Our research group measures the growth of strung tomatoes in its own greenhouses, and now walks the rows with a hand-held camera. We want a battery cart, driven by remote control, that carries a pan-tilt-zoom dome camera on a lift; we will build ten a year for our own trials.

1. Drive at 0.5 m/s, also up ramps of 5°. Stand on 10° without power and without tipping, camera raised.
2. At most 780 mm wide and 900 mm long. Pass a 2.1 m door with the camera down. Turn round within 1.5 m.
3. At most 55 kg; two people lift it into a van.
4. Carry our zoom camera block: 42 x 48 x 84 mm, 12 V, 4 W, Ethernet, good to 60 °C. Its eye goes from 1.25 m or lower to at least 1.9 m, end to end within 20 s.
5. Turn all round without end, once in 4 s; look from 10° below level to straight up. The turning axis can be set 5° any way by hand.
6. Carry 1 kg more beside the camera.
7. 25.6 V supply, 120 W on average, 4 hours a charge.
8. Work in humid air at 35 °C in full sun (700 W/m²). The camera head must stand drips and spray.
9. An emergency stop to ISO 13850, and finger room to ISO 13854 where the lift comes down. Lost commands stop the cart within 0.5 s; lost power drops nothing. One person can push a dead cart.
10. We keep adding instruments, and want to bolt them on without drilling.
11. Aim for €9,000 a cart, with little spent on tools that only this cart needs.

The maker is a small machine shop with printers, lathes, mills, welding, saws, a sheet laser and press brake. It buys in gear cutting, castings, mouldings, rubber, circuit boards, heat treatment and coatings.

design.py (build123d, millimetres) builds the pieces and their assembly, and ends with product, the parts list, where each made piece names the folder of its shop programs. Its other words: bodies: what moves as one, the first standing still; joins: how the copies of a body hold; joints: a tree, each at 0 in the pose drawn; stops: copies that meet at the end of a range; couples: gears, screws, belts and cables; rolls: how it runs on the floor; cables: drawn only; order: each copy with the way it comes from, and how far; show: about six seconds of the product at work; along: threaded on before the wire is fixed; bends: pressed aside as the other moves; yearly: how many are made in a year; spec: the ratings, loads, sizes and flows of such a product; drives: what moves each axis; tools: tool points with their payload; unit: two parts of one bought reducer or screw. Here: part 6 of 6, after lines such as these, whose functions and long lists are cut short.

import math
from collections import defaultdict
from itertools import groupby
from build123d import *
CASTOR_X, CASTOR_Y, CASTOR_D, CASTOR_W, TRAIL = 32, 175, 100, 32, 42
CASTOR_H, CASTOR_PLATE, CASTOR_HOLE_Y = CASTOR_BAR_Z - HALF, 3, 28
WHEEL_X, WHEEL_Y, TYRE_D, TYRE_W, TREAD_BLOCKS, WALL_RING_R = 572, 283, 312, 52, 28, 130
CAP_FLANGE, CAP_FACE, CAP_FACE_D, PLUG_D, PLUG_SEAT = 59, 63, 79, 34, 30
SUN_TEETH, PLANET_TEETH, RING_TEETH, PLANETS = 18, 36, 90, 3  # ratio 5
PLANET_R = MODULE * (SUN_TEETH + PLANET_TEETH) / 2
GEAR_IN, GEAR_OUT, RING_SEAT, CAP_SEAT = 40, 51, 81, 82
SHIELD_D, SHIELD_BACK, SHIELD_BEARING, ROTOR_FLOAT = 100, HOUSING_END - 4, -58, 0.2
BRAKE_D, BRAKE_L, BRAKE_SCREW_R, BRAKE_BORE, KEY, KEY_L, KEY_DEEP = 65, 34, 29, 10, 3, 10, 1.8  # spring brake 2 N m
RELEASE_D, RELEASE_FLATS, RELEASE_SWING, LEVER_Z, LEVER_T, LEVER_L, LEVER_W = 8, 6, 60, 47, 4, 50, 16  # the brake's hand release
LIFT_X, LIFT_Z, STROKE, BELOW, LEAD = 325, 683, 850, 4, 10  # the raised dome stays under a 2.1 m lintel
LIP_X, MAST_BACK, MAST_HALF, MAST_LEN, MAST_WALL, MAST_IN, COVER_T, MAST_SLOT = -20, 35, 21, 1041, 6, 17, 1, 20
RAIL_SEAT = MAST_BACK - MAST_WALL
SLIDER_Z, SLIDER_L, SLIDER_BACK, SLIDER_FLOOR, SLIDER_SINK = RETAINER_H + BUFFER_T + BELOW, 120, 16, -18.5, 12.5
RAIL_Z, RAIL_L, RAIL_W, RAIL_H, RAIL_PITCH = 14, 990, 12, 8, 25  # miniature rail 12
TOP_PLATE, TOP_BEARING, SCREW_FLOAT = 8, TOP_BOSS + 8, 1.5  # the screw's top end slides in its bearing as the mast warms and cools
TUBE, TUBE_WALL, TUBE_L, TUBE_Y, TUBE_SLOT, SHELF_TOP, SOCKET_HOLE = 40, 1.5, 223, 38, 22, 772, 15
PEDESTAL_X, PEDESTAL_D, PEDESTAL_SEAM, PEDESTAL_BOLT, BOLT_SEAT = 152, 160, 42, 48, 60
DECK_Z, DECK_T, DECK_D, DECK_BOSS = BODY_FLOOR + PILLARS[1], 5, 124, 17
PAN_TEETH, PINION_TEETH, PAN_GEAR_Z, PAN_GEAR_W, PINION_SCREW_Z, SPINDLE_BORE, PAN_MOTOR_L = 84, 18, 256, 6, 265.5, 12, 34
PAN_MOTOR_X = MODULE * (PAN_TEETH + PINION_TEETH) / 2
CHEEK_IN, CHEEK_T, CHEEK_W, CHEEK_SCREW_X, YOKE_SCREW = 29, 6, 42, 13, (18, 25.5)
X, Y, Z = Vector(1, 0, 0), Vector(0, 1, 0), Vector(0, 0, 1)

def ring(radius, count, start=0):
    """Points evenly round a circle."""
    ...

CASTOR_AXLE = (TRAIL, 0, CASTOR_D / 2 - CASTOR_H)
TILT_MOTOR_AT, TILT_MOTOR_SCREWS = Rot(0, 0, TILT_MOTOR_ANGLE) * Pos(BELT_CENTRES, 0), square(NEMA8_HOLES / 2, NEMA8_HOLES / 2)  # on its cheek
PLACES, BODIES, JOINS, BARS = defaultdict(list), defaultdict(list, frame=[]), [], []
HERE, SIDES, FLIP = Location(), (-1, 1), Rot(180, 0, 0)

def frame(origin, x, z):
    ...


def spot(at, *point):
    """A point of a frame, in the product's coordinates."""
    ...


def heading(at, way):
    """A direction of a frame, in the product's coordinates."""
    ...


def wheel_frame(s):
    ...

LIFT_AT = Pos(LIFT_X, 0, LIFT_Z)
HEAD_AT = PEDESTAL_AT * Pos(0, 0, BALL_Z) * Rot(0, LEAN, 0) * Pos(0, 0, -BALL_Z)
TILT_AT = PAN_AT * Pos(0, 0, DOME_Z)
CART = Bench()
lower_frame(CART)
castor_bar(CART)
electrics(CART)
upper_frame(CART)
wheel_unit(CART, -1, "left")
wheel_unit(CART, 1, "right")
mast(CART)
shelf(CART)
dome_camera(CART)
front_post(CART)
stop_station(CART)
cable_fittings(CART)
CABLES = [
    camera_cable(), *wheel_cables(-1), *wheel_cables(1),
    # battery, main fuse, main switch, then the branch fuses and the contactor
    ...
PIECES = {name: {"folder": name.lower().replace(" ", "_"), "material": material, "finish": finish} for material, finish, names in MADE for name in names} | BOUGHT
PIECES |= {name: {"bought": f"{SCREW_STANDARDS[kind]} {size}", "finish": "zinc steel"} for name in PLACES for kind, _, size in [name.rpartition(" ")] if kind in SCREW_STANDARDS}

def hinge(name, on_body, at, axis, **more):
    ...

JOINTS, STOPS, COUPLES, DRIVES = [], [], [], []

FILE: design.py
for n, (s, side) in enumerate(zip(SIDES, ("left", "right")), 1):
    swivel = Pos(CASTOR_X, s * CASTOR_Y, CASTOR_H)
    JOINTS += [hinge(f"{side} wheel", "frame", wheel_frame(s), Y), hinge(f"{side} rotor", "frame", wheel_frame(s), Y),
               hinge(f"{side} castor", "frame", swivel, Z), hinge(f"{side} castor wheel", f"{side} castor", swivel * Pos(*CASTOR_AXLE), Y)]
    # With both levers thrown, a dead cart is pushed like a trolley.
    JOINTS.append(hinge(f"{side} brake release", "frame", wheel_frame(s) * Pos(0, 0, SHIELD_BACK - BRAKE_L), -s * Y, range=[0, RELEASE_SWING], holds_by=[f"Wheel brake cam-{n}", f"Wheel brake-{n}"]))
    STOPS += [{"joint": f"{side} brake release", "at": end, "between": [f"Wheel brake cam-{n}", f"Wheel brake-{n}"]} for end in (0, RELEASE_SWING)]
    for k, point in enumerate(ring(PLANET_R, PLANETS), 1):
        JOINTS.append(hinge(f"{side} planet {k}", "frame", wheel_frame(s) * Pos(*point, GEAR_IN), Y))
        COUPLES.append({"follows": f"{side} planet {k}", "drive": f"{side} wheel", "ratio": RING_TEETH / PLANET_TEETH, "between": [f"Planet-{PLANETS * (n - 1) + k}", f"Ring gear-{n}"]})
    COUPLES.append({"follows": f"{side} rotor", "drive": f"{side} planet 1", "ratio": -PLANET_TEETH / SUN_TEETH, "between": [f"Rotor shaft-{n}", f"Planet-{PLANETS * (n - 1) + 1}"]})
    # 1.4 N m x 5 x 0.9 at the wheel; a slope of 5 degrees asks 5.4 N m, one of 10 degrees 8.5. The brake holds 10 N m there.
    DRIVES.append({"joint": f"{side} wheel", "by": [f"Stator-{n}", f"Magnet rotor-{n}"], "rated": 6, "peak": 15, "speed": 184, "brake": True})

product = {
    "name": "Greenhouse crop monitoring cart",
    "yearly": 10,
    "pieces": PIECES,
    "bodies": dict(BODIES),
    "joins": JOINS,  # thread locker goes only on metal that is screwed to metal, never into or through a plastic, which it would craze
    "joints": JOINTS + [
        {"name": "lift", "type": "slide", "on": "frame", "moves": "lift", "at": spot(LIFT_AT, RAIL_SEAT - RAIL_H / 2, 0, SLIDER_Z + SLIDER_L / 2), "axis": [0, 0, 1], "range": [-BELOW, STROKE - BELOW]},
        hinge("ball screw", "frame", LIFT_AT, Z),
        hinge("pan", "lift", HEAD_AT * Pos(0, 0, DECK_Z), heading(HEAD_AT, Z)),
        hinge("pan pinion", "lift", HEAD_AT * Pos(PAN_MOTOR_X, 0, DECK_Z), heading(HEAD_AT, Z)),
        hinge("tilt", "pan", TILT_AT, heading(TILT_AT, -Y), range=[-20, 90]),
        hinge("tilt motor", "pan", TILT_AT * frame((0, CHEEK_IN, 0), X, -Y) * TILT_MOTOR_AT, heading(TILT_AT, -Y)),
    ],
    "stops": STOPS + [{"joint": "lift", "at": -BELOW, "between": ["Slider-1", "Buffer-1"]}, {"joint": "lift", "at": STROKE - BELOW, "between": ["Ball nut-1", "Buffer-2"]}],
    "bends": [["Dust strip-1", copy] for copy in ("Slider-1", *(f"{name}-{k}" for name in ("Strip roller", "Roller pin") for k in (1, 2, 3, 4)))],
    "couples": COUPLES + [
        {"follows": "ball screw", "drive": "lift", "ratio": -360 / LEAD, "between": ["Ball screw-1", "Ball nut-1"], "unit": True},
        {"follows": "pan pinion", "drive": "pan", "ratio": -PAN_TEETH / PINION_TEETH, "between": ["Pan pinion-1", "Pan spindle-1"]},
        {"follows": "tilt motor", "drive": "tilt", "between": ["Motor pulley-1", "Tilt pulley-1"], "belt": "Tilt belt-1"},
    ],
    "drives": DRIVES + [
        # 0.27 N m at 360 rpm gives the lift's 150 N; its 72 N ask 0.11 N m of the 0.5 N m brake.
        {"joint": "lift", "by": ["Lift motor-1", "Lift motor shaft-1"], "rated": 150, "peak": 280, "speed": 60, "brake": True},
        # 0.13 N m running x 4.67 x 0.9; bearings, lip seal and slip ring drag 0.23. That drag holds the head in the gears' play, and every preset is approached from one side.
        {"joint": "pan", "by": ["Pan motor-1", "Pan motor shaft-1"], "rated": 0.5, "peak": 0.75, "speed": 100},
        # 0.022 N m running x 5 x 0.9. In 64ths, a step of pan or tilt is 0.006 degrees: 4 of the 1080 lines at full zoom.
        {"joint": "tilt", "by": ["Tilt motor-1", "Tilt motor shaft-1"], "rated": 0.1, "peak": 0.13, "speed": 100},
    ],
    "tools": [{"on": "Left shelf tube-1", "at": [PEDESTAL_X, -TUBE_Y, SHELF_TOP], "payload_kg": 1}],
    "rolls": {"along": [-1, 0, 0], "wheels": [["left wheel", "Tyre-1"], ["right wheel", "Tyre-2"], ["left castor wheel", "Castor wheel-1"], ["right castor wheel", "Castor wheel-2"]]},
    # Supply rails, with their fuses; all but the charging lie behind the main switch:
    #   25.6 V, 30 A   battery, main fuse, main switch
    #   29.2 V, 10 A   charger (5 A, from its own mains lead) or charge socket, to the battery
    #   25.6 V, 30 A   behind the contactor: wheel driver (2 x 9.3 A peak, motors wound for 0.36 N m/A)
    #   25.6 V, 5 A    behind the contactor: lift driver (2 A), and from it the lift brake (0.3 A)
    #   25.6 V, 3 A    control board: contactor coil and wheel brakes (1 A, chopped to a mean of 24 V); its own converters give 12 V to the limit switches and 5 V to its logic
    #   25.6 V, 5 A    converter, 12 V 6 A, and distribution strip: router, network switch, PoE injector, the wheel driver's logic
    #   25.6 V, 3 A    converter, 5 V 5 A: computer, and by USB the driving camera
    #   24 V, 1.2 A    PoE injector, up the camera cable to the dome board: two stepper drivers, 12 V for zoom block and fan, 5 V for logic
    # Each branch lead has two cores, and returns to the fuse block's minus bar.
    # Wheel motors, Hall sensors and wheel brakes: one lead each from the wheel driver, which passes on the control board's brake output. Two more cores of each run from the brake's switch to the control board.
    # The wheel driver sends both Hall counts (300 a turn of the wheel, 3.3 mm each) and currents to the computer by USB; its fault line makes the control board stop both wheels.
    # Lift motor, encoder and brake: a lead each from the lift driver, which opens the brake only while it has power and holds the motor. Limit switches: a lead from the control board.
    # Pan motor, its encoder and home switch: dome board. Tilt motor, its encoder, the fan and the zoom block: a keyed plug each on the yoke board, and from there through the slip ring to the dome board.
    # At 35 C, under 700 W/m2 of sun, the air round the zoom block reaches 52 to 58 C: the bubble sheds 0.6 W/K, and bowl, skirt and body as much again.
    # The yoke board feels that air: above 50 C the dome board leaves the tilt motor without current while it rests, and above 60 C it cuts the zoom block's supply.
    # The stop button, the interlock contacts of charger and charge socket, both brakes' switches and a watchdog lie in the circuit of a self-holding relay, which feeds contactor and wheel brakes.
    # If one opens, wheels and lift lose power and their brakes close, until the reset button is pressed; while a release lever is thrown, that does nothing. The cameras stay on: nothing of pan or tilt can catch a finger.
    # The controller stops wheels and lift after 0.3 s without a command; if it hangs, the watchdog drops the relay after 0.2 s.
    # Unless the lower limit switch feels the lift, the controller holds the wheels to 0.2 m/s.
    "cables": CABLES,
    "order": CART.steps,
    "show": [
        {"move": {"roll": 500}, "seconds": 1.5},
        {"move": {"lift": 600, "pan": -45}, "seconds": 1.5},
        {"move": {"tilt": 45}, "seconds": 0.6},
        {"move": {"lift": 800, "pan": 135, "tilt": -15}, "seconds": 1.2},
        {"move": {"roll": 900, "lift": 0, "pan": 0, "tilt": 0}, "seconds": 1.7},
    ],
    "spec": {
        "grams": 41000,
        "size": [None, 2 * (WHEEL_Y + CAP_FACE + 1), LIFT_Z + MAST_LEN + TOP_PLATE + 4],
        "volts": 25.6, "watts": 120, "run_hours": 4,
    },
}
